**Kick-off: soccer-playing humanoid, teen-size class**

A university robotics laboratory needs a two-legged humanoid robot that plays soccer by itself. Its students will run and repair it with hand tools, between matches and in their own teaching workshop. We expect to build five a year.

What it must do:
- Stand at least 800 mm tall when upright (class rule).
- Weigh no more than 7.5 kg, so that one person can carry it in one hand.
- Walk on short artificial grass indoors and kick a 185 mm ball.
- Find the ball with a single camera, from its own toes to the far goal and 90° to either side. All computing is on board.
- Sense where its weight lies on each foot.
- Fall on its back or chest many times a match, and get up unaided. The hands carry no payload.
- Run 0.35 h on one battery at an average of 110 W.

What it must fit:
- The laboratory's four-cell packs: 14.8 V, 3.3 Ah, 136 x 43 x 30 mm. Some are 2 mm larger each way. Fully charged they give 16.8 V.
- The computer must stay on while a pack is changed.

Safety and repair:
- An emergency stop cuts all motor power. It must be in reach when the robot lies down, and no fall may press it.
- A foot or an arm must come off with hand keys and without soldering.

Cost: at most EUR 16,000 a robot for parts and outside work, bought components included. There is no money for moulds or dies.

We are a small sheet-metal and machine shop. We cannot make or cut fibre laminates, and two people do all the assembly.

The designer's answer:

**What the legs have to hold**

The worst steady case is standing on one bent leg. I take a walking crouch with the ankle at 31°, the knee at 55° and the hip at 39°, which leans the torso 15° forward. With 200 mm links the knee is then 200 x sin 31° = 103 mm ahead of the ankle. Of the allowed 7.5 kg, about 6.7 kg sits above that knee. If its weight falls over the ankle, the knee holds 6.7 x 9.81 x 0.103 = 6.8 N m. Rising from a squat with level thighs, the 5.9 kg above both knees asks at most 5.9 x 9.81 / 2 x 0.2 = 5.8 N m of each.

Own gearboxes with brushless motors would be stronger for their weight, but five robots a year can't pay for developing them under the EUR 16,000 limit. I buy serial-bus servos with motor, gears, driver and encoder in one case. A 7.3 N m servo would stand at 93% of stall in the knee, so the legs get the 10 N m size, twelve in all. The arms take six of the 7.3 N m size and the neck two of 3.1 N m. These twenty servos weigh 12 x 153 + 6 x 126 + 2 x 72 = 2,736 g.

Could the links be shorter? The hip servo's tail hangs 52 mm into the thigh, the knee servo's tail rises 48 mm into it, and the web between them is 65 mm long. That makes 165 mm before any clearance, so 160 mm links fail. With 200 mm the upright robot measures 58 + 400 + 286 + 110 + 33.5 = 888 mm.

**Twenty axes, and where they cross**

Each leg has hip yaw, roll and pitch, a knee, and ankle pitch and roll. Each arm has shoulder pitch, shoulder roll and an elbow. Leaving out shoulder roll would save 252 g, but the arms must spread to let the legs turn and swing through their whole range.

At hip and ankle I could stack the pitch and roll servos, which sets their axes apart. I put them side by side with crossed shafts instead, so the axes meet in one point. A milled 6061 channel ties each pair together, and a second one in front carries a stainless pin and a small ball bearing opposite the roll horn.

Most joints are forks: horn on one side, idler on the other. Hip yaw and shoulder pitch can be held from one side only. On one leg the body hangs 55 mm beside the hip, so the yaw joint sees 74 N x 0.055 m = 4 N m of tilt. A 30 x 41 x 5 mm crossed roller bearing round each of these four horns takes it, and a picked shim keeps thrust off the servo shaft. The light head pans on its servo's own bearing.

Leg horns use all eight M2.5 holes. With about 1.07 kN of preload a screw, friction holds 8 x 1,070 x 0.15 x 0.011 = 14 N m against 10 N m of stall. Four screws would hold 7 N m and slip.

**Limbs from flat sheet**

Laminate is ruled out. Limbs milled from the solid would eat machine hours, and a bent one couldn't be recut quickly. I laser-cut the limbs as flat aluminium: 2.28 mm 7075 trusses for the legs and 1.9 mm plates for most of the arms. Most are screwed to tapped edges of 4.76 mm 6061 pieces. At stall a shin's two rails, 36.5 mm apart, carry 10,000 / 36.5 = 274 N each, or 27 MPa on 4.5 x 2.28 mm. The rest of the strength is for falls, whose loads I can't yet state. Two webs and two bulkheads make the shin a box, because the idler side can't resist twist by itself.

The torso could be a folded box. I prefer two 3.04 mm side frames joined by eight identical 6.35 mm square bars, with flat decks screwed to the bars. A bent deck can then be replaced without remaking the rest. Milling is kept for the channels, the knee cheeks and the neck bracket. Pins, hubs and bearing retainers are turned. Head, hands, chest cover and battery tray are printed in PA12, since there is no money for moulds.

**Feet**

The hips are 110 mm apart. Each sole reaches 38 mm inward and 88 mm outward of its ankle, which leaves 34 mm between the feet and puts the spare width where it resists a sideways fall. Four 20 kg load cells under each sole end in acetal studs. One cell's rating covers the whole 7.5 kg at 2.5 times its weight; a harder landing on one corner overloads it, so a stop that limits the cell's bending has to be added. A bar across the toe meets the ball.

**Falling, stopping, carrying**

Rubber buffers on the back plate and the rear hip uprights reach 87 to 88 mm behind the hip axis. The nearest metal on torso and hips ends at about 80 mm. In front, the lens lies 2 mm behind the rim of a funnel in the head. A single stop button would lie under the robot after a fall to that side, so each side frame has one behind the shoulder, sheltered by the shoulder, which stands further out. The two are wired in series, and the rocker sits low enough on the back plate to leave the right one room.

The handle is a 13 x 1.2 mm tube. A snatch of three times the weight, 221 N at mid-span, bends it to 221 x 160 / 4 / 120 = 74 MPa.

**Power and leads**

The match needs 110 x 0.35 = 38.5 Wh, and the pack holds 14.8 x 3.3 = 48.8 Wh. It slides in from the right between foam pads that take up the 2 mm spread in size. The servos are rated for 14.8 V and a full pack gives 16.8 V, so the power board steps the servo rail down to 14.7 V. Six leg pitch servos at peak draw 6 x 6.3 = 38 A. The step-down stage gives 35 A, and a bypass opens beside it above that. A separate branch feeds the computer, and a socket on the top deck keeps that branch alive from a bench supply.

Chaining servos plug to plug is the usual wiring, but three stalled leg servos draw 18.9 A through a 3 A plug. Each servo therefore has its own lead from the board. Leads are tied on both sides of a joint, with a loop between the ties for its travel.

**Building and servicing**

Crossed blocks, knees and shin boxes are built first. Each leg is laid up on its outer trusses and closed with the inner ones. The pelvis gets its yaw servos and legs, then the right side frame, the tray, shelf and deck, the left frame and the back plate. Battery, neck, head, cover and arms follow, and the limb leads are threaded last, some through split grommets. A foot comes off with four sole screws, its heel tie's screw and one plug. An arm comes out once its front cheek is off, the four idler screws in the rear cheek are out and its two leads are cut free of three ties and unplugged.

**Check against the brief**

Two tests hold up the model's release: the shelter of the stop buttons, and the heating that sets how long a servo may draw more than 3 A. So do the load cells' stop and the changes named below. Gait can be settled on the first robot.

- Height: met, 888 mm against 800 mm.
- Mass: my first budget was 5.6 kg. The pieces add up to an estimated 6.4 kg without cables, so I expect to meet 7.5 kg; to be weighed.
- Ball and grass: toe bar and studs are there; kick and walk to be tested.
- View: the neck covers it, with 120° of pan each way for the 90° asked, and 80° of downward tilt, which puts the toes 10° off the lens's axis; finding the ball at the far goal is to be tested. The computer is on board.
- Weight sensing: met, four cells a foot.
- Falls: to be tested. The hip lead loops reach about as far back as the buffers and may get scuffed, so they must be tied in closer.
- Getting up: to be tested. A straight arm pushes only 7.3 / 0.417 = 17.5 N at the hand, so the arms must work folded or upright under the shoulders; that motion is still to be worked out.
- Run time: missed in the drawn crouch, and in any gait that never pauses. The match uses 79% of the pack's rated energy, but over alternate steps each knee heats like 6.8 / √2 = 4.8 N m, against 2 N m continuous, and gets too hot first. So in walking the controller has to keep each knee at most 40 mm ahead of its ankle, with shorter steps: one leg then holds 6.7 x 9.81 x 0.04 = 2.63 N m, which heats like 2.63 / √2 = 1.86 N m. Each hip roll servo still holds the 4 N m of the body hanging beside it, which heats like 4 / √2 = 2.8 N m, so the controller must also have the robot stand square on both feet for two thirds of the match: 2.8 x √(1/3) = 1.6 N m. Whether the servos stay cool enough, and whether it can play so, is to be tested. The laboratory hasn't yet said if so much standing will do; if not, hip roll needs stronger servos.
- Packs and live change: met. The bay is 140 x 50 mm, and 36 mm high at its window, for packs up to 138 x 45 x 32 mm; a bench supply, plugged in, gives 17 x 3 = 51 W for the 15 W computer.
- Stop: either button cuts the whole servo rail. Reach is missed when the robot lies on one side with its upper arm swung some 57° back, over the only free button, and in any position with both arms back like that; the buttons have to move. Otherwise one of them is free with the robot on its back, its chest or either side. Their shelter in every fall is to be tested.
- One-hand carrying: met by the handle, at 74 MPa against a yield of about 240 MPa, if the mass holds.
- Foot and arm removal: met with hex keys for the foot. Missed for the arm, where three cable ties must be cut; releasable ones have to replace them.
- Cost: not costed; to be priced against EUR 16,000 before release. Bought servos, flat sheet and printed shells serve it.

Weak spots, all still open: the leg servos hold 2 N m continuously, while the crouch asks 5.9 x 9.81 / 2 x 0.103 = 3 N m of each knee on two legs and up to 6.8 N m on one, so long stands will heat them until they shut down, unless the robot stands on both legs and keeps to the 40 mm limit there too. A servo's own 3 A plug carries about 4.3 A at 6.8 N m, and briefly 6.3 A at stall. It can overheat, so the controller pulls the servo back to 3 A after a time that a heating test has yet to set; a deep one-leg stand then sinks. Arm horns have four screws, about 7 N m of friction against 7.3 N m of stall; their plates need all eight holes. There are no brakes, so the robot folds when power is cut. Only the small ball bearings have shields against grass fibres; the crossed roller bearings need covers. Joint limits, and keeping the limbs apart, depend on software. Closing hips, knees and elbows can crush a finger: a yellow label on each side frame, thigh and forearm warns of it, and the manual has the robot laid down and stopped before anyone reaches between its limbs.

design.py (build123d, millimetres) builds the pieces and their assembly, and ends with product, the parts list, where each made piece names the folder of its shop programs. Part 1 of 4:

FILE: design.py
"""Teen-size soccer humanoid with open truss limbs, on twenty bus servos.

The robot faces -Y and its left is +X. Flat pieces lie on their own XY plane.
"""

from collections import defaultdict, namedtuple
from functools import cache
from itertools import permutations
from math import acos, atan2, cos, degrees, hypot, radians, sin, sqrt, tan

from build123d import *


# ---------------------------------------------------------------- skeleton
THIGH = SHIN = 200
HIP_X = 55                    # half the hip spacing
ROLL_RISE = 35                # roll axis to the sole, and to the hip yoke
SHOULDER_Z = 221              # above the hip centre
ROLL_X, ROLL_DROP = 131, 8    # shoulder roll axis: out from the middle, below the pitch axis
UPPER_ARM, ELBOW_SET = 211, 9     # roll axis to elbow: down, and forward
WRIST, HAND = 148, 50         # elbow to hand, and the hand's length
TILT_Z = 286                  # neck tilt axis above the hip centre
STALK = 110                   # neck tilt axis to the middle of the head

# The walking crouch, in degrees
ANKLE_BEND, KNEE_BEND, HIP_BEND = 31, 55, 39
ARM_BACK, ARM_OUT, ELBOW_BEND = 13, 8, 57
PAN, TILT = 5, 43

# ---------------------------------------------------------------- stock and fastenings
THIN, ARM_PLATE, PLATE, FRAME, THICK = 1.52, 1.9, 2.28, 3.04, 4.76
EDGE_SET = 1.5                # a plate reaches so far past the thick piece whose edge it is screwed to
# Screws in metal go in with medium thread locker
PITCH = {2: 0.4, 2.5: 0.45, 3: 0.5, 4: 0.7}
CORE = {2: 1.6, 2.5: 2.05, 3: 2.5, 4: 3.3}
CLEAR = {2: 2.2, 2.5: 2.7, 3: 3.4, 4: 4.5}
END_CHAMFER = 0.5
TAP_DEPTH = 8                 # of the holes in plates' edges and bars' ends
DRILL_POINT = 118
LEAD_IN = 0.3
PILOT_PLAY = 0.3              # of a plate's centre hole on a horn or idler
PRESS, PIN_PRESS = 0.01, 0.03                         # interference of bearing seats and pins; each also stops on a shoulder
BOND_PLAY = 0.03              # of a hub in its thin bearing ring, for retaining compound
PLUG_GRIP = 0.04

# ---------------------------------------------------------------- servos
# nose, tail: ends of the case from the shaft; land: half its thickness where frames bear;
# lug, rows: the case holes, out from the middle and back from the shaft; circle, thread: the horn's holes; pilot, proud: its centring boss
Servo = namedtuple("Servo", "width nose tail land lug rows horn circle thread pilot proud")
LEG = Servo(40, 13, 52, 20, 17.3, (4, 26, 48), 28, 22, 2.5, 12, 2)       # MX-106 faces
ARM = Servo(40, 13, 48, 17.5, 17.3, (4, 26, 44), 28, 22, 2.5, 12, 2)     # MX-64 faces
NECK = Servo(36, 11.5, 39.5, 15, 15, (19, 35.5), 21, 16, 2, 9, 0)        # MX-28 faces
HUMP, HUMP_PLAY = 3, 0.5      # the gear cover stands so far above the lands; a frame's window clears it
HORN_GAP, HORN_FACE = 0.6, 6.5
IDLER_SEAT = (8, 1)           # opposite the horn, round an M3 hole: takes the hub of the maker's idler set
IDLER_HUB, IDLER_FLOOR = (10, 5.3), 2      # that hub: across, high; its screw bears so far above the land
PLUG = (12.4, 5, 9.5)         # four-pole bus plug, crimped on the end of one lead: wide, thick, long with its boot
PLUG_HEAD = (13, 6)           # the boot, in which the cores can turn to lie flat on the case
SERVO_D, BUS_D = 3.5, 3       # jacketed leads: a 26 AWG pair with two FEP cores of 21 AWG (1.25 across), or of 24 AWG
LEAD_D, PACK_D, FINE_D = 2.4, 4.5, 1.2     # switch and USB leads, 12 AWG battery wire, coax and sensor leads
TIE, TIE_HEAD = (2.5, 0.8), (3.5, 4, 4.5)             # cable tie: wide, thick
EYE = (6.4, 2, 3.1)           # of a tie that is screwed on: across, thick, hole
BAND = 18                     # a tie round a servo lies so far from its shaft, between horn and plug
KNEE_PAIR, SHOULDER_PAIR = 3, 1            # the two leads under such a tie lie so far off the case's middle
PLUG_IN, PLUG_BACK, PLUG_OFF = 5, 19, -4   # a plug's depth in its socket, its place from the tail and the middle
# A lead's plug goes through the bare hole; the grommet is slit, and goes round the lead afterwards
Grommet = namedtuple("Grommet", "hole bore panel")
GROMMETS = {"Yoke grommet": Grommet(16, 11, THICK), "Sole grommet": Grommet(16, 11, PLATE), "Deck grommet": Grommet(22, 16, ARM_PLATE),
            "Cap grommet": Grommet(12, BUS_D, PLATE)}
GROMMET_LIP, GROMMET_WIDE, GROMMET_SLIT = 2, 1.25, 0.2
# Crush warnings: their size, and their middles above the hip centre and from the knee and elbow axes
LABEL, HIP_LABEL, KNEE_LABEL, ELBOW_LABEL = (24, 8, 0.2), 56.2, 48.5, 52

IDLER_BEARING = (5, 11, 5, 6.9)       # 685: bore, outside, width, inner ring
SUPPORT_BEARING = (30, 41, 5, 35)     # crossed roller ring, which bears the tilting moment
STUB_COLLAR = (6.6, 0.3)
STUB = STUB_COLLAR[1] + IDLER_BEARING[2] - 0.1      # ends just inside the bearing, which its screw clamps
IDLER_LIP = 8.4
HUB_COLLAR, HUB_BORE = (34, 3.5), 8
SHIM, SHIM_D = 0.38, 27.6     # between hub and horn
LAND_SPACER = 0.61            # between a servo and its frame: the gear cover stays 0.35 off the bearing on the thinnest sheet
RETAINER_D, RETAINER_BODY, RETAINER_FLANGE, RETAINER_LIP = 56, 45, 3, 1
RETAINER_CIRCLE, RETAINER_ANGLE = 51, 30
RETAINER_NIP, RETAINER_BAND = 0.15, 0.02      # the outer ring stands so far out of its seat, so that the screws clamp it
BEARING_WINDOW = 38           # clears the inner ring, bears on the outer

# ---------------------------------------------------------------- crossed hip and ankle blocks
CHEEK, CHEEK_EDGE = 2.4, 14.3          # the channels' flanges, and where they end beside the horn
FRAME_PLAY, FRAME_LEAD = 0.1, 0.6      # each side of a servo, and the chamfer at the mouth
CROSS_WEB, CROSS_FACE = 3, 26.5        # the roll servo's lands lie at CROSS_FACE
IDLER_WEB, IDLER_FACE = 4.3, 24.5
CROSS_TOP, IDLER_TOP = 2, 8
CROSS_NOTCH = (2, 20, 22, 4)           # over the roll servo's idler seat: middle, width, length, corner
IDLER_WINDOW = (-29, 30, 38, 4)
IDLER_TAPS = [(x, -44) for x in (-18.4, 18.4)]       # the outer one takes an ankle's cable tie
ROLL_Y = CROSS_FACE + LEG.land
FORK_FRONT, FORK_REAR = -IDLER_FACE - HORN_FACE, ROLL_Y + LEG.land + HORN_FACE
UPRIGHT_R, UPRIGHT_FOOT, UPRIGHT_TAPS = 15, 38, 15
UPRIGHT_BOLTS = [(x, y) for y in (FORK_FRONT - THICK / 2, FORK_REAR + THICK / 2) for x in (-UPRIGHT_TAPS, UPRIGHT_TAPS)]
UPRIGHT_WINDOW, HIP_BUMPER_AT = (-22.5, 21, 15, 4), (0, -23)
YOKE_CABLE = (0, 54)
YOKE_WINDOW = (-23, 22, 13, 4)         # in the arm to the idler, which carries no torque

# ---------------------------------------------------------------- legs
LEG_FORK = LEG.land + HORN_FACE
TRUSS_W, RAIL, STRUT, NODE, TRUSS_R = 41, 4.5, 2.6, 6.5, 1
TRUSS_END_R = 18
BAY = 30
THIGH_SET = 5                 # the thigh's truss runs so many degrees ahead of the knee
THIGH_START, THIGH_BAYS, THIGH_WEB = 27, 4, 1     # first bay, their number, the bay where the web begins
SHIN_START, SHIN_BAYS, SHIN_WEB = 20, 5, 1
SHIN_BOX, PAD_R = 12.5, 3.4   # the shin's two webs stand so far from its middle; the metal round a screw in the lattice
WEB_TAPS, RUNG, WEB_STRUT = 3, 5, 3
BULKHEAD_TAPS = 11
RUNGS = [BAY * (k - (WEB_TAPS - 1) / 2) for k in range(WEB_TAPS)]
KNEE_SET = 22                 # the knee servo's tail leans forward of the thigh
KNEE_CUT, KNEE_TOP = 43, 61   # the thigh ends, and the cheek, so far from the knee axis
KNEE_START, KNEE_WIDE = 22, 42
KNEE_BOLTS = [(x, -57) for x in (-12, 12)]

# ---------------------------------------------------------------- feet
SOLE, SOLE_IN, SOLE_OUT, SOLE_TOE, SOLE_HEEL, SOLE_R = PLATE, 38, 88, 118, 90, 6
SOLE_WINDOW = (12, 24, 64, 10)         # under the ankle's servos: middle, width, length, corner
TOE_HIGH, TOE_TAPS = 14, (-36, 0, 36)
CELL = (50, 12, 7.5)          # beam load cell
CELL_PAD, CELL_BOLTS, CELL_ROOT, CELL_REACH = (18, 1.5), (0, 8), 13, 40
STUD_HIGH, STUD_TOP, STUD_TIP, STUD_BORE, STUD_FLOOR = 12, 14, 11, 7.5, 4
STUD_INSET = 9
CELLS = [(x, y, turn) for x in (-SOLE_IN + STUD_INSET, SOLE_OUT - STUD_INSET)
         for y, turn in ((-SOLE_TOE + STUD_INSET + CELL_REACH + 6, -90), (SOLE_HEEL - STUD_INSET - CELL_REACH, 90))]
AMP, AMP_AT, AMP_BOLTS = (22, 36, 7), (42, -12), (-14, 14)    # load cell amplifier under the sole
ANKLE_Z = STUD_HIGH + CELL[2] + CELL_PAD[1] + SOLE + ROLL_RISE

# ---------------------------------------------------------------- torso, about the hip centre
TORSO_IN = 80                 # half the width between the side frames
TORSO_OUT = TORSO_IN + FRAME
BAR = 6.35
PELVIS_Z = ROLL_RISE + THICK + HUB_COLLAR[1] + SUPPORT_BEARING[2]      # its underside
PELVIS_TOP, PELVIS_Y = PELVIS_Z + FRAME, 34
PELVIS_TAB, TAB_PLAY = 42, 0.3         # the side frames stand astride its ends
PELVIS_NOTCH = (28, 6)                 # keeps its front edge off the knees' leads
FRONT_Y, REAR_Y = -31, 62
TRAY_Z, SHELF_Z, DECK_Z = 100, 141, 235                                 # their undersides
TRAY_Y, TRAY_BARS = 14, 31
PELVIS_BARS = [(y, PELVIS_TOP + BAR / 2) for y in (-29.5, 29.5)]
TRAY_BAR_AT = [(TRAY_Y + y, TRAY_Z - BAR / 2) for y in (-TRAY_BARS, TRAY_BARS)]
SHELF_BARS = [(y, SHELF_Z - BAR / 2) for y in (FRONT_Y, REAR_Y)]
DECK_BARS = [(y, DECK_Z - BAR / 2) for y in (FRONT_Y, REAR_Y)]
BARS = PELVIS_BARS + TRAY_BAR_AT + SHELF_BARS + DECK_BARS
BAR_DECK_X, BAR_HIP_X = 24, 66                         # a bar's upright holes: for any deck, and for the pelvis beside the hips
BAR_TIE_X, BAR_BACK_X, BAR_BUMPER_X = 14, 44, 60       # its level holes: for cable ties, the back plate and the bumpers
DECK_CABLES = [(x, 41) for x in (-40, 40)]
DECK_WINDOWS = [(-22, 40, 10), (49, 46, 16)]           # before and behind the pan servo: middle, length, width
HANDLE_AT, HANDLE_D, HANDLE_EAR, HANDLE_WALL = (68, 270), 13, 9, 1.2
HANDLE_END, HANDLE_COLLAR, GLUE_PLAY = 12, 1.5, 0.1                    # an end plug's length, and its collar's
FRAME_FRONT, FRAME_BACK = -36, 70
BACK_Y = REAR_Y + BAR / 2
COVER_FRONT, COVER_BACK, COVER_LOW, COVER_TOP = -46, -12, 100, 243
COVER_WALL, COVER_GAP, COVER_R = 1.6, 3.4, 11
COVER_BOLTS = [(-30, z) for z in (116, 184)]

BATTERY, VOLTS = (136, 43, 30), 14.8
TRAY_WALL, TRAY_HIGH, TRAY_LIP, STRAP = 2, 14, 2, (20, 1.2)
TRAY_PAD, PAD_GAP, LIP_PLAY = (36, 10, 5), 3.5, 0.5      # foam beside and behind the pack, squeezed to the gap: a pack may be 2 larger each way
TRAY_MOUTH, TRAY_FLARE = 12, 3
PAD_X, THERMISTOR, THERMISTOR_AT = 33, (14, 4, 0.5), (63, 16.5)      # the pack lies on the thermistor
# The boards lie about the shelf's own origin. Their sockets keep out from under the shoulder servos
BOARD_T, BOARD_R, BOARD_HOLE = 1.6, 2, 3.2
BOARD_FRONT, BOARD_REAR, BOARD_IN, BOARD_OUT, BOARD_REACH = -33, 53, 46, 79, (20, 25)
BOARDS = {"power": [(-BOARD_OUT, BOARD_FRONT), (BOARD_REACH[0], BOARD_FRONT), BOARD_REACH, (-BOARD_IN, BOARD_REACH[1]), (-BOARD_IN, BOARD_REAR),
                    (-BOARD_OUT, BOARD_REAR)],
          "controller": [(BOARD_IN, BOARD_FRONT), (BOARD_OUT, BOARD_FRONT), (BOARD_OUT, BOARD_REAR), (BOARD_IN, BOARD_REAR)]}
BOARD_HOLES = {"power": [(-75, -29), (-7, -29), (16, 21), (-31, 21), (-75, 49)], "controller": [(x, y) for x in (50, 75) for y in (-20, 49)]}
POSTS = [hole for holes in BOARD_HOLES.values() for hole in holes]
SHELF_WINDOWS = [(-55, -4, 36, 38), (-9, -4, 46, 38), (62, 12, 24, 52), (-55, 36, 28, 32), (2, 42, 76, 28), (62.5, 50, 12, 14)]      # middle, size
STANDOFF = (4.2, 6)           # self-clinching, M3
BOARD_Z = SHELF_Z + STANDOFF[1]
Header = namedtuple("Header", "pins long deep high mated")      # pins: place and hole; mated: the height with its plug
HEADERS = {"XT30": Header([(-5, 0, 1.9), (0, 0, 1.9), (5, -1, 0.9), (5, 1, 0.9)], 15.6, 5.8, 10, 19),       # XT30 (2+2): plus, minus, bus pair
           **{f"XH{n}": Header([(2.5 * k - 1.25 * (n - 1), 0.5, 0.95) for k in range(n)], 2.5 * n + 2.4, 5.75, 7, 9.8) for n in (2, 3, 4, 5, 6, 11)}}
HEADER_WALL, HEADER_FLOOR, HEADER_KEY = 0.8, 2, 1.25
Socket = namedtuple("Socket", "board kind x y turn")
LEG_ROW, ARM_ROW, WING_ROWS = -22, 5, (38.5, 48)
# No two XH sockets within a lead's reach have as many poles, so that no plug fits the wrong one
SOCKETS = {**{name: Socket("power", "XT30", x, LEG_ROW, -90)
              for name, x in (("right hip", -29), ("right knee", -17), ("left knee", 3), ("left hip", 15))},
           **{name: Socket("power", "XT30", 11 * k - 16, ARM_ROW, 90) for k, name in enumerate(("right arm", "neck", "left arm"))},
           "tether": Socket("power", "XH5", -70, WING_ROWS[0], 0), "buttons": Socket("power", "XH4", -55, WING_ROWS[0], 0),
           "rocker": Socket("power", "XH2", -65, WING_ROWS[1], 0), "computer": Socket("power", "XH3", -54, WING_ROWS[1], 0),
           "link out": Socket("power", "XH11", 15.5, 1.6, 90), "link in": Socket("controller", "XH11", 62.5, -28.5, 180),
           "usb": Socket("controller", "XH5", 62.5, WING_ROWS[1], 0), "inertial": Socket("controller", "XH6", 57, WING_ROWS[0], 0),
           "thermistor": Socket("controller", "XH2", 73, WING_ROWS[0], 0)}
XT60, XT60_IN = (16, 8.2, 16), 7       # wide, thick, long; the plug goes in so far
XT60_AT = (-BOARD_OUT, -3)             # the mouth of the battery's socket, on the power board
XT60_PINS = (17, 7.2, 2.7)             # behind the mouth, apart, across
IMU, IMU_FLANGE, IMU_AT, IMU_BOLTS = 23, (23, 36, 5), (33, -8), [(0, -15), (0, 15)]
COMPUTER, COMPUTER_Z, COMPUTER_FOOT = (87, 50, 32), 176, 5
COMPUTER_BOLTS = [(x, y) for x in (-39.5, 39.5) for y in (-21, 21)]
PORT, PORT_SET, CAMERA_USB = (14, 13, 7), 9, -15                        # its sockets: at both ends, and one on top
Button = namedtuple("Button", "at d body deep head high key")
STOP, START, BUTTON_THREAD = Button((43, 193), 16, 14, 30, 24, 15, 19), Button((66, 41), 12, 10, 18, 8, 4, 14), 12
BUTTON_PLAY = 0.3
BACK_VENTS = [(-60, 159, 24, 22), (60, 165, 24, 34), (60, 204, 24, 34), (-60, 207, 24, 28), (-15, 216, 26, 20), (15, 216, 26, 20)]     # middle, size
BACK_TIES, TIE_SLOT = [(x, 214) for x in (-38, 38)], (3.5, 3)           # hold the camera's and the buttons' leads to the back plate
ROCKER_AT, ROCKER_HOLE, ROCKER_DEEP = (-64, 182), (19, 12.7), 17       # its terminals pass under the right stop button
ANTENNAS, ANTENNA_D, ANTENNA_DEEP = [(x, 127) for x in (-28, 28)], 6.35, 7      # they hang below the back plate, clear of metal
ANTENNA_SET, ANTENNA_STUB, BACK_EAR = 8, (9, 35), 8.5                   # the stub: off the plate, and from and to below its bulkhead
BUMPER_D, BUMPER_HIGH, BUMPER_FLOOR = 16, {"Bumper": 20, "Hip bumper": 10}, 3   # they stand 5 or more past ears, yokes and rocker
TETHER_AT, TETHER_HOLE, TETHER_BOLTS, TETHER_FLANGE = (-66, 41), (8.4, 16), 12.5, (16, 34, 5)

# ---------------------------------------------------------------- arms
ARM_FORK = ARM.land + HORN_FACE
BASE_X = TORSO_OUT + SUPPORT_BEARING[2] + HUB_COLLAR[1]                 # the shoulder base's inner face
BASE_TOP, BASE_LOW, BASE_TAPS = 16, -24, (12, -4, -20)
BASE_WINDOW = (-16.5, 22, 7)  # middle, length, width
FORK_R = 16
ARM_BLOCKS, ARM_WAIST = (120, 140), 26     # below the roll axis; the width of the faces there
BLOCK_TAPS, BLOCK_SLOT, ARM_END = 10, (38, 12), 5
ELBOW_BOW, ELBOW_R = 10, 15   # the upper arm bows back to let the forearm fold
FOREARM_START, FOREARM_WRIST = 20, 27
FOREARM_HOLES = [(70, 25), (96, 21), (119, 17)]
WRIST_BOLTS = [(x, 9 - WRIST) for x in (-7, 7)]
SPACER_D, TANG = 6, 16
HAND_TOP, HAND_TIP, HAND_WALL, HAND_R = (50, 40), (34, 20), 3, 6
# The pairs of slots in the hand's broad and narrow faces: width, and how far off the middle at the wrist and at the tip
BROAD_SLOT, NARROW_SLOT, SLOT_END = (8, 11, 9.5), (4.5, 6, 3.3), 9

# ---------------------------------------------------------------- neck and head
NECK_FORK = NECK.land + HORN_FACE
PAN_Z = DECK_Z + HORN_FACE             # the pan horn's face
BRACKET_BASE = 2.5            # the heads of its screws clear the tilt servo's tail
HEAD_R, HEAD_FLAT, HEAD_WALL, CROTCH = 33.5, 24.5, 2.2, 24
HEAD_SEAM = 16                # the cap parts so far behind the middle
STALK_HALF, STALK_EDGE = 24, 1.5
STALK_ROWS = [(0, -13, 13), (24, -13, 14), (46, -15, 10), (68, -20, 7), (90, -24, 10), (110, -22, 12)]      # height, front, back
CAMERA, CAMERA_Y, CAMERA_BOLTS = (32, 32, 1.6), -5, 14
LENS_D, LENS_LONG = 16, 23
FUNNEL_R, FUNNEL_DEEP, LENS_PLAY = 15, 4, 0.5                           # the lens lies 2 behind the rim of a funnel
FORK_PLAY, FORK_LEAD = 0.15, (0.6, 2)                                   # each side of the tilt servo; the prongs' lead-in
CAP_BOLTS = [(x, STALK) for x in (-20, 20)]
INSERT = (3, 4)
CAMERA_SOCKET, CAMERA_PORT = (9, 4, 5), 6                               # its socket lies so far below the lens
CAMERA_PLUG = (7.4, 2.6, 4)                                             # four poles at 1.25; it ends flush with the socket
CAP_FLAT, CAP_DROOP = HEAD_R - 0.9, 40      # the grommet's seat: so far from the head's middle, and so many degrees down its back


# ================================================================ shared features
LOW = (Align.CENTER, Align.CENTER, Align.MIN)
HIGH = (Align.CENTER, Align.CENTER, Align.MAX)


def turned(point, angle):
    """A point of a sketch, turned about the origin."""
    a = radians(angle)
    return point[0] * cos(a) - point[1] * sin(a), point[0] * sin(a) + point[1] * cos(a)


def horn_bolts(servo, count=4):
    """A leg's horn takes a screw in all of its eight holes; idlers and the lighter joints take one in every other."""
    return [turned((servo.circle / 2, 0), 45 + 360 * k / count) for k in range(count)]


def case_bolts(servo, rows=None):
    return [(x, -y) for y in rows or servo.rows[-2:] for x in (-servo.lug, servo.lug)]


def retainer_bolts():
    return [turned((RETAINER_CIRCLE / 2, 0), a) for a in (RETAINER_ANGLE, -RETAINER_ANGLE, 180 + RETAINER_ANGLE, 180 - RETAINER_ANGLE)]


def plug_at(servo, side):
    """The outer face of a plug, in its servo's coordinates."""
    return side * (servo.width / 2 + PLUG[2] - PLUG_IN), PLUG_BACK - servo.tail, PLUG_OFF


@cache
def horn_holes(servo, count=4):
    with BuildSketch() as holes:
        Circle((servo.pilot + PILOT_PLAY) / 2)
        with Locations(*horn_bolts(servo, count)):
            Circle(CLEAR[servo.thread] / 2)
    return holes.sketch


def hump(servo, play=0):
    """The gear cover's middle, width, length and corner; with play, those of a window for it."""
    start, end = servo.horn / 2 + 2 - play, servo.tail - 7 + play
    return -(start + end) / 2, 2 * (servo.lug - 4.8 + play), end - start, 3 + play


@cache
def hump_outline(servo, play=HUMP_PLAY):
    middle, *size = hump(servo, play)
    with BuildSketch() as outline:
        with Locations((0, middle)):
            RectangleRounded(*size)
    return outline.sketch


@cache
def blind_tap(d, depth=TAP_DEPTH):
    """A blind tapped hole from z = 0 down, with its tap drill and the drill's point."""
    r, drilled = CORE[d] / 2, depth + 3 * PITCH[d]
    with BuildPart() as hole:
        with BuildSketch(Plane.XZ):
            Polygon((0, 0), (0, -drilled - r / tan(radians(DRILL_POINT / 2))), (r, -drilled), (r, -depth), (d / 2, -depth), (d / 2, 0), align=None)
        revolve()
    return hole.part


def mouth(point, out):
    """The place of a hole's mouth or a screw's head, with Z pointing out of the work."""
    return Plane(origin=point, z_dir=out).location


@cache
def truss_bay(width, length, strut=STRUT, node=NODE):
    """The four openings of one cross-braced bay."""
    with BuildSketch() as bay:
        Rectangle(width, length)
        for lean in (-1, 1):
            Rectangle(2 * hypot(width, length), strut, rotation=lean * degrees(atan2(length, width)), mode=Mode.SUBTRACT)
        if node:
            Rectangle(node, node, mode=Mode.SUBTRACT)
        fillet([v for v in bay.vertices() if hypot(v.X, v.Y) > node], TRUSS_R)
    return bay.sketch


@cache
def window(*corners, r=4):
    with BuildSketch() as opening:
        Polygon(*corners, align=None)
        fillet(opening.vertices(), r)
    return opening.sketch if opening.sketch.faces()[0].normal_at().Z > 0 else window(*corners[::-1], r=r)


def ring(outside, bore, high):
    with BuildPart() as part:
        with BuildSketch():
            Circle(outside / 2)
            Circle(bore / 2, mode=Mode.SUBTRACT)
        extrude(amount=high)
    return part.part


def lead_in(half, level, out):
    """Chamfers the mouth of a channel that runs along Y and opens at z = level, upward or with out = -1 downward."""
    with BuildPart() as wedge:
        with BuildSketch(Plane.XZ):
            root = level - out * FRAME_LEAD
            Polygon(*[(-half - FRAME_LEAD, level), (-half, root), (half, root), (half + FRAME_LEAD, level)][::out], align=None)
        extrude(amount=2 * LEG.tail, both=True)
    return wedge.part


# ================================================================ hip and ankle blocks
def channel(inner, outer, top):
    """A frame that straddles the pitch servo's side; Z is that servo's distance, Y its length."""
    with BuildPart() as part:
        with BuildSketch(Plane.XY.offset(CHEEK_EDGE)):
            with Locations((0, (top - LEG.tail) / 2)):
                Rectangle(2 * (LEG.land + FRAME_PLAY + CHEEK), top + LEG.tail)
        extrude(amount=outer - CHEEK_EDGE)
        Box(2 * (LEG.land + FRAME_PLAY), 3 * LEG.tail, 2 * inner, mode=Mode.SUBTRACT)
        add(lead_in(LEG.land + FRAME_PLAY, CHEEK_EDGE, -1), mode=Mode.SUBTRACT)
        with BuildSketch(Plane.YZ):
            with Locations(*[(-y, LEG.lug) for y in LEG.rows[::2]]):
                Circle(CLEAR[2.5] / 2)
        extrude(amount=LEG.width, both=True, mode=Mode.SUBTRACT)
    return part.part


def make_cross_frame():
    """Ties the roll servo's back to the pitch servo's side"""
    with BuildPart() as part:
        add(channel(CROSS_FACE - CROSS_WEB, CROSS_FACE, CROSS_TOP))
        with BuildSketch():
            for y, *size in (hump(LEG, HUMP_PLAY), CROSS_NOTCH):
                with Locations((0, y)):
                    RectangleRounded(*size)
            with Locations(*case_bolts(LEG, LEG.rows[::2])):
                Circle(CLEAR[2.5] / 2)
        extrude(amount=CROSS_FACE, mode=Mode.SUBTRACT)
    return part.part


def make_idler_frame():
    """Carries the roll idler in front of the pitch servo; its window frees that servo's plug, and a cable tie is screwed on beside it."""
    with BuildPart() as part:
        add(channel(IDLER_FACE - IDLER_WEB, IDLER_FACE, IDLER_TOP))
        with BuildSketch():
            with Locations((0, IDLER_WINDOW[0])):
                RectangleRounded(*IDLER_WINDOW[1:])
            Circle(IDLER_BEARING[0] / 2)
            with Locations(*IDLER_TAPS):
                Circle(2.5 / 2)
        extrude(amount=IDLER_FACE, mode=Mode.SUBTRACT)
    return part.part


def pin_profile():
    """The idler pin's pressed end and its bearing seat, as radius and height from the collar's underside."""
    d, _, wide, _ = IDLER_BEARING
    root, low, seat, collar = (d + PIN_PRESS) / 2, 0.3 - IDLER_WEB, (d - PRESS) / 2, STUB_COLLAR[0] / 2
    return ([(root - LEAD_IN, low), (root, low + LEAD_IN), (root, 0), (collar, 0)],
            [(collar, STUB_COLLAR[1]), (seat, STUB_COLLAR[1]), (seat, STUB - LEAD_IN), (seat - LEAD_IN, STUB)])


def make_idler_pin():
    """The roll idler's stub, tapped through and pressed into the idler frame"""
    pressed, seat = pin_profile()
    with BuildPart() as part:
        with BuildSketch(Plane.XZ):
            Polygon((3 / 2, pressed[0][1]), *pressed, *seat, (3 / 2, STUB), align=None)
        revolve()
    return part.part


def idler_profile(servo):
    """An idler wheel's outside and inside, as radius and height from the servo's land."""
    seat, shoulder, top = (IDLER_BEARING[1] - PRESS) / 2, STUB_COLLAR[1] + IDLER_BEARING[2], HORN_FACE + servo.proud
    r, pilot = servo.horn / 2, servo.pilot / 2
    boss = [(pilot, HORN_FACE), (pilot, top - LEAD_IN), (pilot - LEAD_IN, top)] if servo.proud else []
    return ([(r, HORN_GAP), (r, HORN_FACE), *boss],
            [(IDLER_LIP / 2, top), (IDLER_LIP / 2, shoulder), (seat, shoulder), (seat, HORN_GAP + LEAD_IN), (seat + LEAD_IN, HORN_GAP)])


def make_idler_wheel():
    """Runs on its bearing on the idler pin, and has the horn's face."""
    outside, inside = idler_profile(LEG)
    with BuildPart() as part:
        with BuildSketch(Plane.XZ):
            Polygon(*outside, *inside, align=None)
        revolve()
        with Locations(*horn_bolts(LEG)):
            Hole(LEG.thread / 2)
    return part.part


def upright_blank():
    """One end of a roll fork, with the horn's holes and its foot tapped."""
    with BuildPart() as part:
        with BuildSketch():
            with BuildLine():
                corner = (UPRIGHT_FOOT / 2, 11 - ROLL_RISE)
                touch = turned((UPRIGHT_R, 0), degrees(atan2(corner[1], corner[0]) + acos(UPRIGHT_R / hypot(*corner))))
                ThreePointArc(touch, (0, UPRIGHT_R), (-touch[0], touch[1]))
                Polyline((-touch[0], touch[1]), (-corner[0], corner[1]), (-corner[0], -ROLL_RISE), (corner[0], -ROLL_RISE), corner, touch)
            make_face()
            add(horn_holes(LEG, 8), mode=Mode.SUBTRACT)
        extrude(amount=THICK)
        with Locations(*[mouth((x, -ROLL_RISE, THICK / 2), (0, -1, 0)) for x in (-UPRIGHT_TAPS, UPRIGHT_TAPS)]):
            add(blind_tap(2.5), mode=Mode.SUBTRACT)
    return part.part


def make_roll_upright():
    """Stands on the sole, or hangs from the front of the hip yoke."""
    with BuildPart() as part:
        add(upright_blank())
        with BuildSketch():
            with Locations((0, UPRIGHT_WINDOW[0])):
                RectangleRounded(*UPRIGHT_WINDOW[1:])
        extrude(amount=THICK, mode=Mode.SUBTRACT)
    return part.part


def make_hip_upright():
    """Hangs from the rear of the hip yoke and carries a bumper: a crouching robot that falls backward lands here first."""
    with BuildPart() as part:
        add(upright_blank())
        with Locations(HIP_BUMPER_AT):
            Hole(3 / 2)
    return part.part


def make_hip_yoke():
    """Joins the two uprights of a hip to the yaw horn; the roll servo's whole torque twists it."""
    front, rear = FORK_FRONT - THICK - EDGE_SET, FORK_REAR + THICK + EDGE_SET
    with BuildPart() as part:
        with BuildSketch():
            with Locations((0, (front + rear) / 2)):
                RectangleRounded(UPRIGHT_FOOT, rear - front, 3)
            add(horn_holes(LEG, 8), mode=Mode.SUBTRACT)
            with Locations(YOKE_CABLE):
                Circle(GROMMETS["Yoke grommet"].hole / 2, mode=Mode.SUBTRACT)
            with Locations((0, YOKE_WINDOW[0])):
                RectangleRounded(*YOKE_WINDOW[1:], mode=Mode.SUBTRACT)
            with Locations(*UPRIGHT_BOLTS):
                Circle(CLEAR[2.5] / 2, mode=Mode.SUBTRACT)
        extrude(amount=THICK)
    return part.part


def hub_profile():
    """The support hub's pilot, its bearing seat and its cup, as radius and height from the face that the limb is screwed to."""
    d, _, wide, _ = SUPPORT_BEARING
    seat, collar, pilot, cup, socket = (d - BOND_PLAY) / 2, HUB_COLLAR[0] / 2, LEG.pilot / 2, LEG.horn / 2 + 0.1, (LEG.pilot + 0.05) / 2
    top, floor = HUB_COLLAR[1] + wide - 0.2, HUB_COLLAR[1] + wide + FRAME + LAND_SPACER - HORN_FACE - SHIM
    return ([(pilot - LEAD_IN, -LEG.proud), (pilot, LEAD_IN - LEG.proud), (pilot, 0), (collar, 0)],
            [(collar, HUB_COLLAR[1]), (seat, HUB_COLLAR[1]), (seat, top - LEAD_IN), (seat - LEAD_IN, top)],
            [(cup, top), (cup, floor), (socket + LEAD_IN, floor), (socket, floor - LEAD_IN), (socket, floor - LEG.proud - 1),
             (HUB_BORE / 2, floor - LEG.proud - 1)])


def make_support_hub():
    """Fits over a horn, and is bonded into its support bearing against its collar"""
    pilot, seat, cup = hub_profile()
    with BuildPart() as part:
        with BuildSketch(Plane.XZ):
            Polygon((HUB_BORE / 2, -LEG.proud), *pilot, *seat, *cup, align=None)
        revolve()
        with Locations(*horn_bolts(LEG, 8)):
            Hole(CLEAR[2.5] / 2)
    return part.part


def make_hub_shim():
    """Its thickness is picked from 0.05 to 0.76 to fill the measured gap, so that the screws neither pull nor push the servo's shaft"""
    with BuildPart() as part:
        with BuildSketch():
            Circle(SHIM_D / 2)
            add(horn_holes(LEG, 8), mode=Mode.SUBTRACT)
        extrude(amount=SHIM)
    return part.part


def make_servo_spacer():
    """Lies under the lands of a hip yaw or shoulder pitch servo, round its gear cover; the slots take either's last row of screws"""
    start, (near, far) = LEG.rows[1] - 4, (ARM.rows[-1], LEG.rows[-1])
    with BuildPart() as part:
        with BuildSketch():
            with Locations((0, -(start + LEG.tail) / 2)):
                RectangleRounded(LEG.width + 1, LEG.tail - start, 1)
            add(hump_outline(LEG), mode=Mode.SUBTRACT)
            with Locations(*case_bolts(LEG, LEG.rows[1:2])):
                Circle(CLEAR[2.5] / 2, mode=Mode.SUBTRACT)
            with Locations(*case_bolts(LEG, [(near + far) / 2])):
                SlotCenterToCenter(far - near, CLEAR[2.5], rotation=90, mode=Mode.SUBTRACT)
        extrude(amount=LAND_SPACER)
    return part.part


def retainer_bore():
    """The retainer's inside, as radius and height from the frame."""
    _, outside, wide, _ = SUPPORT_BEARING
    seat = (outside - PRESS) / 2
    return [(BEARING_WINDOW / 2, wide + RETAINER_LIP), (BEARING_WINDOW / 2, wide), (seat, wide),
            (seat, RETAINER_NIP + LEAD_IN), (seat + LEAD_IN, RETAINER_NIP)]


def make_bearing_retainer():
    """Clamps a support bearing's outer ring against the frame"""
    bore = retainer_bore()
    with BuildPart() as part:
        with BuildSketch(Plane.XZ):
            Polygon((RETAINER_D / 2, RETAINER_NIP), (RETAINER_D / 2, RETAINER_FLANGE), (RETAINER_BODY / 2, RETAINER_FLANGE),
                    (RETAINER_BODY / 2, bore[0][1]), *bore, align=None)
        revolve()
        with Locations(*retainer_bolts()):
            Hole(CLEAR[2.5] / 2)
    return part.part


@cache
def supported_servo_holes(servo):
    """What a frame needs for a servo on one face and its support bearing on the other; the retainer's holes are tapped."""
    with BuildSketch() as holes:
        Circle(BEARING_WINDOW / 2)
        add(hump_outline(servo))
        with Locations(*case_bolts(servo)):
            Circle(CLEAR[2.5] / 2)
        with Locations(*retainer_bolts()):
            Circle(2.5 / 2)
    return holes.sketch


# ================================================================ legs: X points back, Y up the link
def nodes(start, bays):
    """The middles of a truss's bays, down from its upper axis."""
    return [start + BAY * (k + 0.5) for k in range(bays)]


def knee_point(point):
    """A point of the knee servo's face, on the thigh's truss."""
    x, y = turned(point, 180 + KNEE_SET)
    return x, y - THIGH


THIGH_NODES = [turned((0, -s), -THIGH_SET) for s in nodes(THIGH_START, THIGH_BAYS)]
SHIN_NODES = [(0, -s) for s in nodes(SHIN_START, SHIN_BAYS)]
THIGH_WEB_BOLTS = THIGH_NODES[THIGH_WEB:THIGH_WEB + WEB_TAPS]
SHIN_BOX_Z = -SHIN_START - SHIN_WEB * BAY + RUNGS[0]
SHIN_WEB_BOLTS = [(x, SHIN_BOX_Z + y) for x in (-SHIN_BOX, SHIN_BOX) for y in RUNGS]
WEB_END = RUNGS[-1] + RUNG / 2
BULKHEAD_BOLTS = [(x, y) for x in (-BULKHEAD_TAPS, BULKHEAD_TAPS) for y in (-SHIN_BOX, SHIN_BOX)]
KNEE_THROUGH = [knee_point(p) for p in case_bolts(LEG, LEG.rows[-1:])]
KNEE_TAPPED = [knee_point(p) for p in KNEE_BOLTS]


def make_thigh_truss():
    """Its last bay has no lower opening: the knee's screws stand there."""
    half = TRUSS_W / 2
    with BuildPart() as part:
        with BuildSketch() as outline:
            Polygon(turned((-half, -20), -THIGH_SET), turned((-half, -128), -THIGH_SET), knee_point((half + 1, -KNEE_TOP)),
                    knee_point((half + 1, -KNEE_CUT)),
                    knee_point((-half - 1, -KNEE_CUT)), turned((half, -138), -THIGH_SET), turned((half, -20), -THIGH_SET),
                    turned((TRUSS_END_R, 0), -THIGH_SET), turned((-TRUSS_END_R, 0), -THIGH_SET), align=None)
            fillet(outline.vertices().sort_by(Axis.Y)[:-2], 3)
            Circle(TRUSS_END_R)
            add(horn_holes(LEG, 8), mode=Mode.SUBTRACT)
            bay = truss_bay(TRUSS_W - 2 * RAIL, BAY - STRUT)
            with Locations(*[Location(p, -THIGH_SET) for p in THIGH_NODES[:-1]]):
                add(bay, mode=Mode.SUBTRACT)
            with Locations(Location(THIGH_NODES[-1], -THIGH_SET)):
                add(bay.faces().sort_by(Axis.Y)[1:], mode=Mode.SUBTRACT)
            with Locations(*THIGH_WEB_BOLTS, *KNEE_THROUGH, *KNEE_TAPPED):
                Circle(CLEAR[2.5] / 2, mode=Mode.SUBTRACT)
        extrude(amount=PLATE)
    return part.part


def make_shin_truss():
    half = TRUSS_W / 2
    with BuildPart() as part:
        with BuildSketch():
            Polygon((-TRUSS_END_R, 0), (-half, -20), (-half, 20 - SHIN), (-TRUSS_END_R, -SHIN), (TRUSS_END_R, -SHIN), (half, 20 - SHIN), (half, -20),
                    (TRUSS_END_R, 0), align=None)
            with Locations((0, 0), (0, -SHIN)):
                Circle(TRUSS_END_R)
                add(horn_holes(LEG, 8), mode=Mode.SUBTRACT)
            with Locations(*SHIN_NODES):
                add(truss_bay(TRUSS_W - 2 * RAIL, BAY - STRUT), mode=Mode.SUBTRACT)
            with Locations(*SHIN_WEB_BOLTS):
                Circle(PAD_R)
                Circle(CLEAR[2.5] / 2, mode=Mode.SUBTRACT)
        extrude(amount=PLATE)
    return part.part


def make_leg_web():
    """Stands between two trusses; its three rungs are tapped from both ends, and the outer two for a bulkhead."""
    reach = LEG_FORK - RUNG / 2
    with BuildPart() as part:
        with BuildSketch():
            with Locations(*[(0, y) for y in RUNGS]):
                Rectangle(2 * LEG_FORK, RUNG)
            with GridLocations(1, BAY, 1, WEB_TAPS - 1):
                for lean in (-1, 1):
                    Rectangle(hypot(2 * reach, BAY), WEB_STRUT, rotation=lean * degrees(atan2(BAY, 2 * reach)))
        extrude(amount=THICK)
        with Locations(*[mouth((s * LEG_FORK, y, THICK / 2), (s, 0, 0)) for s in (-1, 1) for y in RUNGS]):
            add(blind_tap(2.5), mode=Mode.SUBTRACT)
        with Locations(*[mouth((x, s * WEB_END, THICK / 2), (0, s, 0)) for s in (-1, 1) for x in (-BULKHEAD_TAPS, BULKHEAD_TAPS)]):
            Cylinder(2.5 / 2, RUNG + 1, align=HIGH, mode=Mode.SUBTRACT)
    return part.part


def make_shin_bulkhead():
    """Two of them close the shin's webs to a box, which keeps the inner truss from turning on its idlers"""
    wide, deep = 2 * (BULKHEAD_TAPS + RAIL), 2 * SHIN_BOX + THICK + 1
    with BuildPart() as part:
        with BuildSketch():
            RectangleRounded(wide, deep, 2)
            add(truss_bay(2 * BULKHEAD_TAPS, deep - 2 * RUNG, RAIL, 0), mode=Mode.SUBTRACT)
            with Locations(*BULKHEAD_BOLTS):
                Circle(CLEAR[2.5] / 2, mode=Mode.SUBTRACT)
        extrude(amount=THIN)
    return part.part


def make_knee_cheek():
    """Lies on the knee servo's lands and packs them out to the thigh's trusses; the shin swings over its thin part."""
    with BuildPart() as part:
        with BuildSketch():
            with Locations((0, -(KNEE_START + KNEE_TOP) / 2)):
                RectangleRounded(KNEE_WIDE, KNEE_TOP - KNEE_START, 2)
            add(hump_outline(LEG), mode=Mode.SUBTRACT)
            with Locations(*case_bolts(LEG)):
                Circle(CLEAR[2.5] / 2, mode=Mode.SUBTRACT)
            with Locations(*KNEE_BOLTS):
                Circle(2.5 / 2, mode=Mode.SUBTRACT)
        extrude(amount=HORN_FACE)
        with Locations((0, 0, CHEEK)):
            Box(2 * LEG.width, 2 * KNEE_CUT, HORN_FACE, align=LOW, mode=Mode.SUBTRACT)
    return part.part


# ================================================================ feet: X points outward, Y back, from under the ankle
SOLE_MID = (SOLE_OUT - SOLE_IN) / 2
TOE_Y = EDGE_SET - SOLE_TOE + THICK / 2
TOE_BOLTS = [(SOLE_MID + x, TOE_Y) for x in TOE_TAPS]
CELL_HOLES = [(x, y - (1 if turn > 0 else -1) * b) for x, y, turn in CELLS for b in CELL_BOLTS]
AMP_HOLES = [(AMP_AT[0], AMP_AT[1] + y) for y in AMP_BOLTS]
SOLE_CABLE, SOLE_TIE = (AMP_AT[0], 48), (AMP_AT[0], 20)


def make_sole():
    """The same plate, turned over, serves the other foot."""
    with BuildPart() as part:
        with BuildSketch():
            with Locations((SOLE_MID, (SOLE_HEEL - SOLE_TOE) / 2)):
                RectangleRounded(SOLE_IN + SOLE_OUT, SOLE_TOE + SOLE_HEEL, SOLE_R)
            with Locations(*UPRIGHT_BOLTS, *TOE_BOLTS):
                Circle(CLEAR[2.5] / 2, mode=Mode.SUBTRACT)
            with Locations(*CELL_HOLES, *AMP_HOLES):
                Circle(CLEAR[3] / 2, mode=Mode.SUBTRACT)
            with Locations(SOLE_CABLE):
                Circle(GROMMETS["Sole grommet"].hole / 2, mode=Mode.SUBTRACT)
            with Locations(SOLE_TIE), GridLocations(RAIL + TIE_SLOT[1], 1, 2, 1):
                Rectangle(*TIE_SLOT[::-1], mode=Mode.SUBTRACT)
            with Locations((0, SOLE_WINDOW[0])):
                RectangleRounded(*SOLE_WINDOW[1:], mode=Mode.SUBTRACT)
        extrude(amount=SOLE)
    return part.part


def make_toe_bar():
    """Meets the ball."""
    with BuildPart() as part:
        with BuildSketch() as outline:
            Rectangle(SOLE_IN + SOLE_OUT - 4, TOE_HIGH, align=(Align.CENTER, Align.MIN))
            fillet(outline.vertices().group_by(Axis.Y)[-1], 3)
        extrude(amount=THICK)
        with Locations(*[mouth((x, 0, THICK / 2), (0, -1, 0)) for x in TOE_TAPS]):
            add(blind_tap(2.5), mode=Mode.SUBTRACT)
    return part.part


def make_stud():
    """z = 0 bears on the load cell; the screw's head lies sunk in its tip."""
    with BuildPart() as part:
        with BuildSketch(Plane.XZ):
            Polygon((CLEAR[4] / 2, 0), (STUD_TOP / 2, 0), (STUD_TOP / 2, STUD_FLOOR), (STUD_TIP / 2, STUD_HIGH), (STUD_BORE / 2, STUD_HIGH),
                    (STUD_BORE / 2, STUD_FLOOR), (CLEAR[4] / 2, STUD_FLOOR), align=None)
        revolve()
    return part.part


# ================================================================ torso
def deck_bolts(bars, out=BAR_DECK_X):
    return [(x, y) for y, _ in bars for x in (-out, out)]


PELVIS_BOLTS = deck_bolts(PELVIS_BARS) + deck_bolts(PELVIS_BARS, BAR_HIP_X)
BACK_BOLTS, BUMPER_BOLTS = ([(x, z) for _, z in (SHELF_BARS[1], DECK_BARS[1]) for x in (-out, out)] for out in (BAR_BACK_X, BAR_BUMPER_X))


def make_cross_bar():
    """Joins the side frames; decks are screwed to it from above or below, the back plate from behind"""
    with BuildPart() as part:
        Box(2 * TORSO_IN, BAR, BAR)
        with Locations(*[mouth((s * TORSO_IN, 0, 0), (s, 0, 0)) for s in (-1, 1)]):
            add(blind_tap(3), mode=Mode.SUBTRACT)
        with Locations(*[mouth((s * x, 0, 0), (0, 0, 1)) for s in (-1, 1) for x in (BAR_DECK_X, BAR_HIP_X)],
                       *[mouth((s * x, 0, 0), (0, 1, 0)) for s in (-1, 1) for x in (BAR_TIE_X, BAR_BACK_X, BAR_BUMPER_X)]):
            Hole(3 / 2)
    return part.part


def make_pelvis_plate():
    """The two yaw servos lie on it, tail to tail."""
    with BuildPart() as part:
        with BuildSketch():
            RectangleRounded(2 * TORSO_IN - TAB_PLAY, 2 * PELVIS_Y, 2)
            RectangleRounded(2 * TORSO_OUT + 2, PELVIS_TAB, 1)
            with Locations(*[Location((s * HIP_X, 0), -90 * s) for s in (-1, 1)]):
                add(supported_servo_holes(LEG), mode=Mode.SUBTRACT)
            Rectangle(HIP_X, hump(LEG, HUMP_PLAY)[1], mode=Mode.SUBTRACT)      # one window for both gear covers
            with Locations((0, -PELVIS_Y)):
                SlotOverall(*PELVIS_NOTCH, mode=Mode.SUBTRACT)
            with Locations(*PELVIS_BOLTS):
                Circle(CLEAR[3] / 2, mode=Mode.SUBTRACT)
        extrude(amount=FRAME)
    return part.part


def make_side_frame():
    """X points back and Y up, from the hip centre."""
    waist, crown = TRAY_Z - BAR - 2, DECK_Z + 5
    with BuildPart() as part:
        with BuildSketch() as outline:
            Polygon((-PELVIS_Y - 1, PELVIS_Z), (PELVIS_Y + 1, PELVIS_Z), (PELVIS_Y + 1, 74), (50, waist), (FRAME_BACK, SHELF_Z - 10),
                    (FRAME_BACK, crown),
                    (HANDLE_AT[0] + HANDLE_EAR, HANDLE_AT[1]), (HANDLE_AT[0] - HANDLE_EAR, HANDLE_AT[1] + 2), (42, crown), (FRAME_FRONT, crown),
                    (FRAME_FRONT, waist), (-PELVIS_Y - 1, 74), align=None)
            with Locations((0, PELVIS_Z)):
                Rectangle(PELVIS_TAB + TAB_PLAY, 2 * FRAME, mode=Mode.SUBTRACT)
            with Locations(HANDLE_AT):
                Circle(HANDLE_EAR + 0.3)
            with Locations((0, SHOULDER_Z)):
                Circle(RETAINER_D / 2 + 1)
            for corners in (((-26, 61), (26, 61), (26, 76), (35, 90), (-28, 90)),                 # yaw servo
                            ((-22, 101.5), (44, 101.5), (56, 125), (53, 138), (-22, 138)),        # battery
                            ((-28, 145), (24, 145), (24, 167), (-28, 167)),                       # battery plug
                            ((31, 145), (62, 145), (62, 181), (31, 181)),                         # the boards' rear sockets
                            ((33, 207), (62, 207), (62, 225), (35, 225))):
                add(window(*corners), mode=Mode.SUBTRACT)
            with Locations(STOP.at):
                Circle((STOP.d + BUTTON_PLAY) / 2, mode=Mode.SUBTRACT)
            with Locations((0, SHOULDER_Z)):
                add(supported_servo_holes(ARM), mode=Mode.SUBTRACT)
            with Locations(*BARS):
                Circle(CLEAR[3] / 2, mode=Mode.SUBTRACT)
            with Locations(HANDLE_AT):
                Circle(CLEAR[4] / 2, mode=Mode.SUBTRACT)
            with Locations(*COVER_BOLTS):
                Circle(3 / 2, mode=Mode.SUBTRACT)
        extrude(amount=FRAME)
    return part.part


@cache
def deck_outline(bars):
    with BuildSketch() as outline:
        with Locations((0, (FRONT_Y + REAR_Y) / 2)):
            RectangleRounded(2 * TORSO_IN - 1, REAR_Y - FRONT_Y + BAR, 2)
        with Locations(*deck_bolts(bars)):
            Circle(CLEAR[3] / 2, mode=Mode.SUBTRACT)
    return outline.sketch


def make_board_shelf():
    with BuildPart() as part:
        with BuildSketch():
            add(deck_outline(tuple(SHELF_BARS)))
            for x, y, *size in SHELF_WINDOWS:                           # air rises through them to boards and computer
                with Locations((x, y)):
                    RectangleRounded(*size, 5, mode=Mode.SUBTRACT)
            with Locations(*POSTS):
                Circle(STANDOFF[0] / 2, mode=Mode.SUBTRACT)
            with Locations(*[(IMU_AT[0] + x, IMU_AT[1] + y) for x, y in IMU_BOLTS]):
                Circle(CLEAR[2.5] / 2, mode=Mode.SUBTRACT)
        extrude(amount=THIN)
    return part.part

def make_top_deck():
    """The pan servo hangs under it, tail to the back."""
    with BuildPart() as part:
        with BuildSketch():
            add(deck_outline(tuple(DECK_BARS)))
            with Locations(Location((0, 0), 180)):
                Circle(NECK.horn / 2 + 1, mode=Mode.SUBTRACT)
                add(hump_outline(NECK), mode=Mode.SUBTRACT)
                Rectangle(hump(NECK, HUMP_PLAY)[1], NECK.horn, align=(Align.CENTER, Align.MAX), mode=Mode.SUBTRACT)
                with Locations(*case_bolts(NECK)):
                    Circle(CLEAR[2.5] / 2, mode=Mode.SUBTRACT)
            with GridLocations(100, 1, 2, 1):                           # warm air leaves over the shoulder servos
                RectangleRounded(48, 47, 6, mode=Mode.SUBTRACT)
            for y, *size in DECK_WINDOWS:
                with Locations((0, y)):
                    SlotOverall(*size, mode=Mode.SUBTRACT)
            with Locations(*DECK_CABLES):
                Circle(GROMMETS["Deck grommet"].hole / 2, mode=Mode.SUBTRACT)
            with Locations(START.at):
                Circle((START.d + BUTTON_PLAY) / 2, mode=Mode.SUBTRACT)
            with Locations(TETHER_AT):
                Rectangle(*TETHER_HOLE, mode=Mode.SUBTRACT)
                with Locations((0, -TETHER_BOLTS), (0, TETHER_BOLTS)):
                    Circle(CLEAR[2.5] / 2, mode=Mode.SUBTRACT)
        extrude(amount=ARM_PLATE)
    return part.part


def make_back_plate():
    """Carries computer, rocker and antennas, and braces the torso by four screws of its own; Y is the height above the hip centre"""
    low, top = SHELF_Z - BAR - 1, DECK_Z + 1
    with BuildPart() as part:
        with BuildSketch():
            with Locations((0, (low + top) / 2)):
                RectangleRounded(2 * TORSO_IN - 1, top - low, 3)
            with Locations(*BUMPER_BOLTS, *ANTENNAS):
                Circle(BACK_EAR)
            with Locations(*BACK_BOLTS, *BUMPER_BOLTS, *[(x, COMPUTER_Z + y) for x, y in COMPUTER_BOLTS]):
                Circle(CLEAR[3] / 2, mode=Mode.SUBTRACT)
            with Locations((0, COMPUTER_Z)):
                with GridLocations(24, 1, 3, 1):                        # vents
                    RectangleRounded(20, 50, 5, mode=Mode.SUBTRACT)
            for x, z, *size in BACK_VENTS:
                with Locations((x, z)):
                    RectangleRounded(*size, 5, mode=Mode.SUBTRACT)
            with Locations(*BACK_TIES), GridLocations(1, RAIL + TIE_SLOT[1], 1, 2):
                Rectangle(*TIE_SLOT, mode=Mode.SUBTRACT)
            with Locations(ROCKER_AT):
                Rectangle(*ROCKER_HOLE, mode=Mode.SUBTRACT)
            with Locations(*ANTENNAS):
                Circle(ANTENNA_D / 2 + 0.1, mode=Mode.SUBTRACT)
        extrude(amount=THIN)
    return part.part


def make_handle():
    with BuildPart() as part:
        with BuildSketch():
            Circle(HANDLE_D / 2)
            Circle(HANDLE_D / 2 - HANDLE_WALL, mode=Mode.SUBTRACT)
        extrude(amount=TORSO_IN - HANDLE_COLLAR, both=True)
    return part.part


def handle_end_profile():
    """As radius and height from the face that bears on the side frame."""
    r = HANDLE_D / 2 - HANDLE_WALL - GLUE_PLAY / 2
    return [(r - END_CHAMFER, HANDLE_END), (r, HANDLE_END - END_CHAMFER), (r, HANDLE_COLLAR), (HANDLE_D / 2, HANDLE_COLLAR), (HANDLE_D / 2, 0)]


def make_handle_end():
    """Tapped through, and bonded into the handle's tube."""
    with BuildPart() as part:
        with BuildSketch(Plane.XZ):
            Polygon((4 / 2, HANDLE_END), *handle_end_profile(), (4 / 2, 0), align=None)
        revolve()
    return part.part


def make_battery_tray():
    """The pack slides in from the right between foam pads and drops behind a lip

    The bay is open at the right, where the pack goes in, and its front and back walls have gaps for the strap.
    """
    mouth_x, end, half = -BATTERY[0] / 2 - LIP_PLAY, BATTERY[0] / 2 + PAD_GAP, BATTERY[1] / 2 + PAD_GAP
    first = mouth_x - 3 * TRAY_LIP

    def plan_view(wall):
        flank = [(first, half + TRAY_FLARE + wall), (first + TRAY_MOUTH, half + wall), (end + wall, half + wall)]
        return [(x, -y) for x, y in flank] + flank[::-1]

    with BuildPart() as part:
        with BuildSketch():
            Polygon(*plan_view(TRAY_WALL), align=None)
        extrude(amount=TRAY_HIGH)
        with BuildSketch():
            RectangleRounded(2 * BAR_DECK_X + 12, 2 * TRAY_BARS + 8, 3)
        extrude(amount=TRAY_WALL)
        with BuildSketch(Plane.XY.offset(TRAY_WALL)):
            Polygon(*plan_view(0), align=None)
            Rectangle(STRAP[0] + 2, 4 * half)
        extrude(amount=TRAY_HIGH, mode=Mode.SUBTRACT)
        with BuildSketch(Plane.XZ):                                     # the lip, with a ramp toward the window
            Polygon((first, TRAY_WALL), (mouth_x, TRAY_WALL), (mouth_x, TRAY_WALL + TRAY_LIP), (mouth_x - 1.5, TRAY_WALL + TRAY_LIP), align=None)
        extrude(amount=half, both=True)
        with BuildSketch():
            with GridLocations(1, BATTERY[1] + STRAP[1], 1, 2):
                Rectangle(STRAP[0] + 2, STRAP[1] + 1)
            with GridLocations(84, 1, 2, 1):
                RectangleRounded(38, 28, 6)
            with GridLocations(2 * BAR_DECK_X, 2 * TRAY_BARS, 2, 2):
                Circle(CLEAR[3] / 2)
        extrude(amount=TRAY_WALL, mode=Mode.SUBTRACT)
        with Locations((*THERMISTOR_AT, TRAY_WALL)):
            Box(THERMISTOR[0] + 1, THERMISTOR[1] + 0.5, THERMISTOR[2], align=HIGH, mode=Mode.SUBTRACT)
    return part.part


def cover_body(inset):
    """The chest cover's outside, or with an inset its inside."""
    half, r = TORSO_OUT + COVER_GAP + COVER_WALL - inset, COVER_R - inset
    with BuildPart() as body:
        with Locations((0, COVER_FRONT + inset, COVER_LOW + inset)):
            Box(2 * half, COVER_BACK - COVER_FRONT, COVER_TOP - COVER_LOW - 2 * inset, align=(Align.CENTER, Align.MIN, Align.MIN))
        fillet(body.edges().group_by(Axis.Y)[0] + body.edges().filter_by(Axis.Y), r)
    return body.part


def make_chest_cover():
    """A shell over the torso's front whose cheeks are screwed to the side frames."""
    inner = TORSO_OUT + COVER_GAP
    with BuildPart() as part:
        add(cover_body(0))
        add(cover_body(COVER_WALL), mode=Mode.SUBTRACT)
        with BuildSketch(Plane.YZ):                                     # the cheeks end short of the shoulders
            with Locations((0, SHOULDER_Z)):
                Circle(RETAINER_D / 2 + 2)
            for z in (COVER_LOW, COVER_TOP):
                with Locations((FRAME_FRONT - 0.5, z)):
                    Rectangle(100, 2 * COVER_R - 2, align=(Align.MIN, Align.CENTER))
            with Locations((-ARM.lug - 5, SHOULDER_Z - ARM.tail - 1)):
                Rectangle(50, 100, align=Align.MIN)
            with Locations((COVER_BACK, SHOULDER_Z)):
                Rectangle(50, 2 * SHOULDER_Z, align=(Align.MIN, Align.CENTER))
        extrude(amount=2 * inner, both=True, mode=Mode.SUBTRACT)
        for s in (-1, 1):
            with BuildSketch(Plane.YZ.offset(s * TORSO_OUT)):
                with Locations(*COVER_BOLTS):
                    Circle(4.5)
            extrude(amount=s * (COVER_GAP + 0.5))
        with BuildSketch(Plane.YZ):
            with Locations(*COVER_BOLTS):
                Circle(CLEAR[3] / 2)
        extrude(amount=2 * inner, both=True, mode=Mode.SUBTRACT)
    return part.part


@cache
def board_outline(name):
    with BuildSketch() as outline:
        Polygon(*BOARDS[name], align=None)
        fillet(outline.vertices(), BOARD_R)
    return outline.sketch


def bare_board(name):
    with BuildPart() as part:
        with BuildSketch():
            add(board_outline(name))
            with Locations(*BOARD_HOLES[name]):
                Circle(BOARD_HOLE / 2, mode=Mode.SUBTRACT)
            for socket in (s for s in SOCKETS.values() if s.board == name):
                for x, y, d in HEADERS[socket.kind].pins:
                    with Locations(Location((socket.x, socket.y), socket.turn) * Pos(x, y)):
                        Circle(d / 2, mode=Mode.SUBTRACT)
        extrude(amount=BOARD_T)
    return part.part


def make_power_board():
    """The servo rail's switch and regulator, and seven fused bus sockets"""
    with BuildPart() as part:
        add(bare_board("power"))
        with Locations(*[(XT60_AT[0] + XT60_PINS[0], XT60_AT[1] + s * XT60_PINS[1] / 2) for s in (-1, 1)]):
            Hole(XT60_PINS[2] / 2)
    return part.part


def make_controller_board():
    """Microcontroller, three RS-485 transceivers with their TVS arrays, and the regulators"""
    return bare_board("controller")


# ================================================================ arms
def make_shoulder_base():
    """Screwed to the shoulder's hub; the fork's cheeks go on its edges."""
    with BuildPart() as part:
        with BuildSketch():
            with Locations((0, (BASE_TOP + BASE_LOW) / 2)):
                RectangleRounded(2 * ARM_FORK, BASE_TOP - BASE_LOW, 1)
            add(horn_holes(ARM), mode=Mode.SUBTRACT)
            with Locations((0, BASE_WINDOW[0])):
                SlotOverall(*BASE_WINDOW[1:], mode=Mode.SUBTRACT)
        extrude(amount=THICK)
        with Locations(*[mouth((s * ARM_FORK, y, THICK / 2), (s, 0, 0)) for s in (-1, 1) for y in BASE_TAPS]):
            add(blind_tap(2.5), mode=Mode.SUBTRACT)
    return part.part


CHEEK_BOLTS = [(BASE_X + THICK / 2 - ROLL_X, z + ROLL_DROP) for z in BASE_TAPS]


def make_shoulder_cheek():
    """X points outward and Y up, from the roll axis."""
    root, top, low = BASE_X - EDGE_SET - ROLL_X, BASE_TOP + ROLL_DROP, BASE_LOW + ROLL_DROP
    with BuildPart() as part:
        with BuildSketch() as outline:
            Polygon((root, low), (FORK_R, low), (FORK_R, FORK_R - 2), (root + 14, top), (root, top), align=None)
            fillet(outline.vertices().group_by(Axis.X)[-1], 6)
            add(horn_holes(ARM), mode=Mode.SUBTRACT)
            add(window((root + 10, low + 7), (-FORK_R, low + 7), (-FORK_R, top - 10), (root + 10, top - 7), r=3), mode=Mode.SUBTRACT)
            with Locations(*CHEEK_BOLTS):
                Circle(CLEAR[2.5] / 2, mode=Mode.SUBTRACT)
        extrude(amount=PLATE)
    return part.part


FACE_BOLTS = [(0, -z) for z in ARM_BLOCKS]
SIDE_BOLTS = [(x, -z) for z in ARM_BLOCKS for x in (-BLOCK_TAPS, BLOCK_TAPS)]
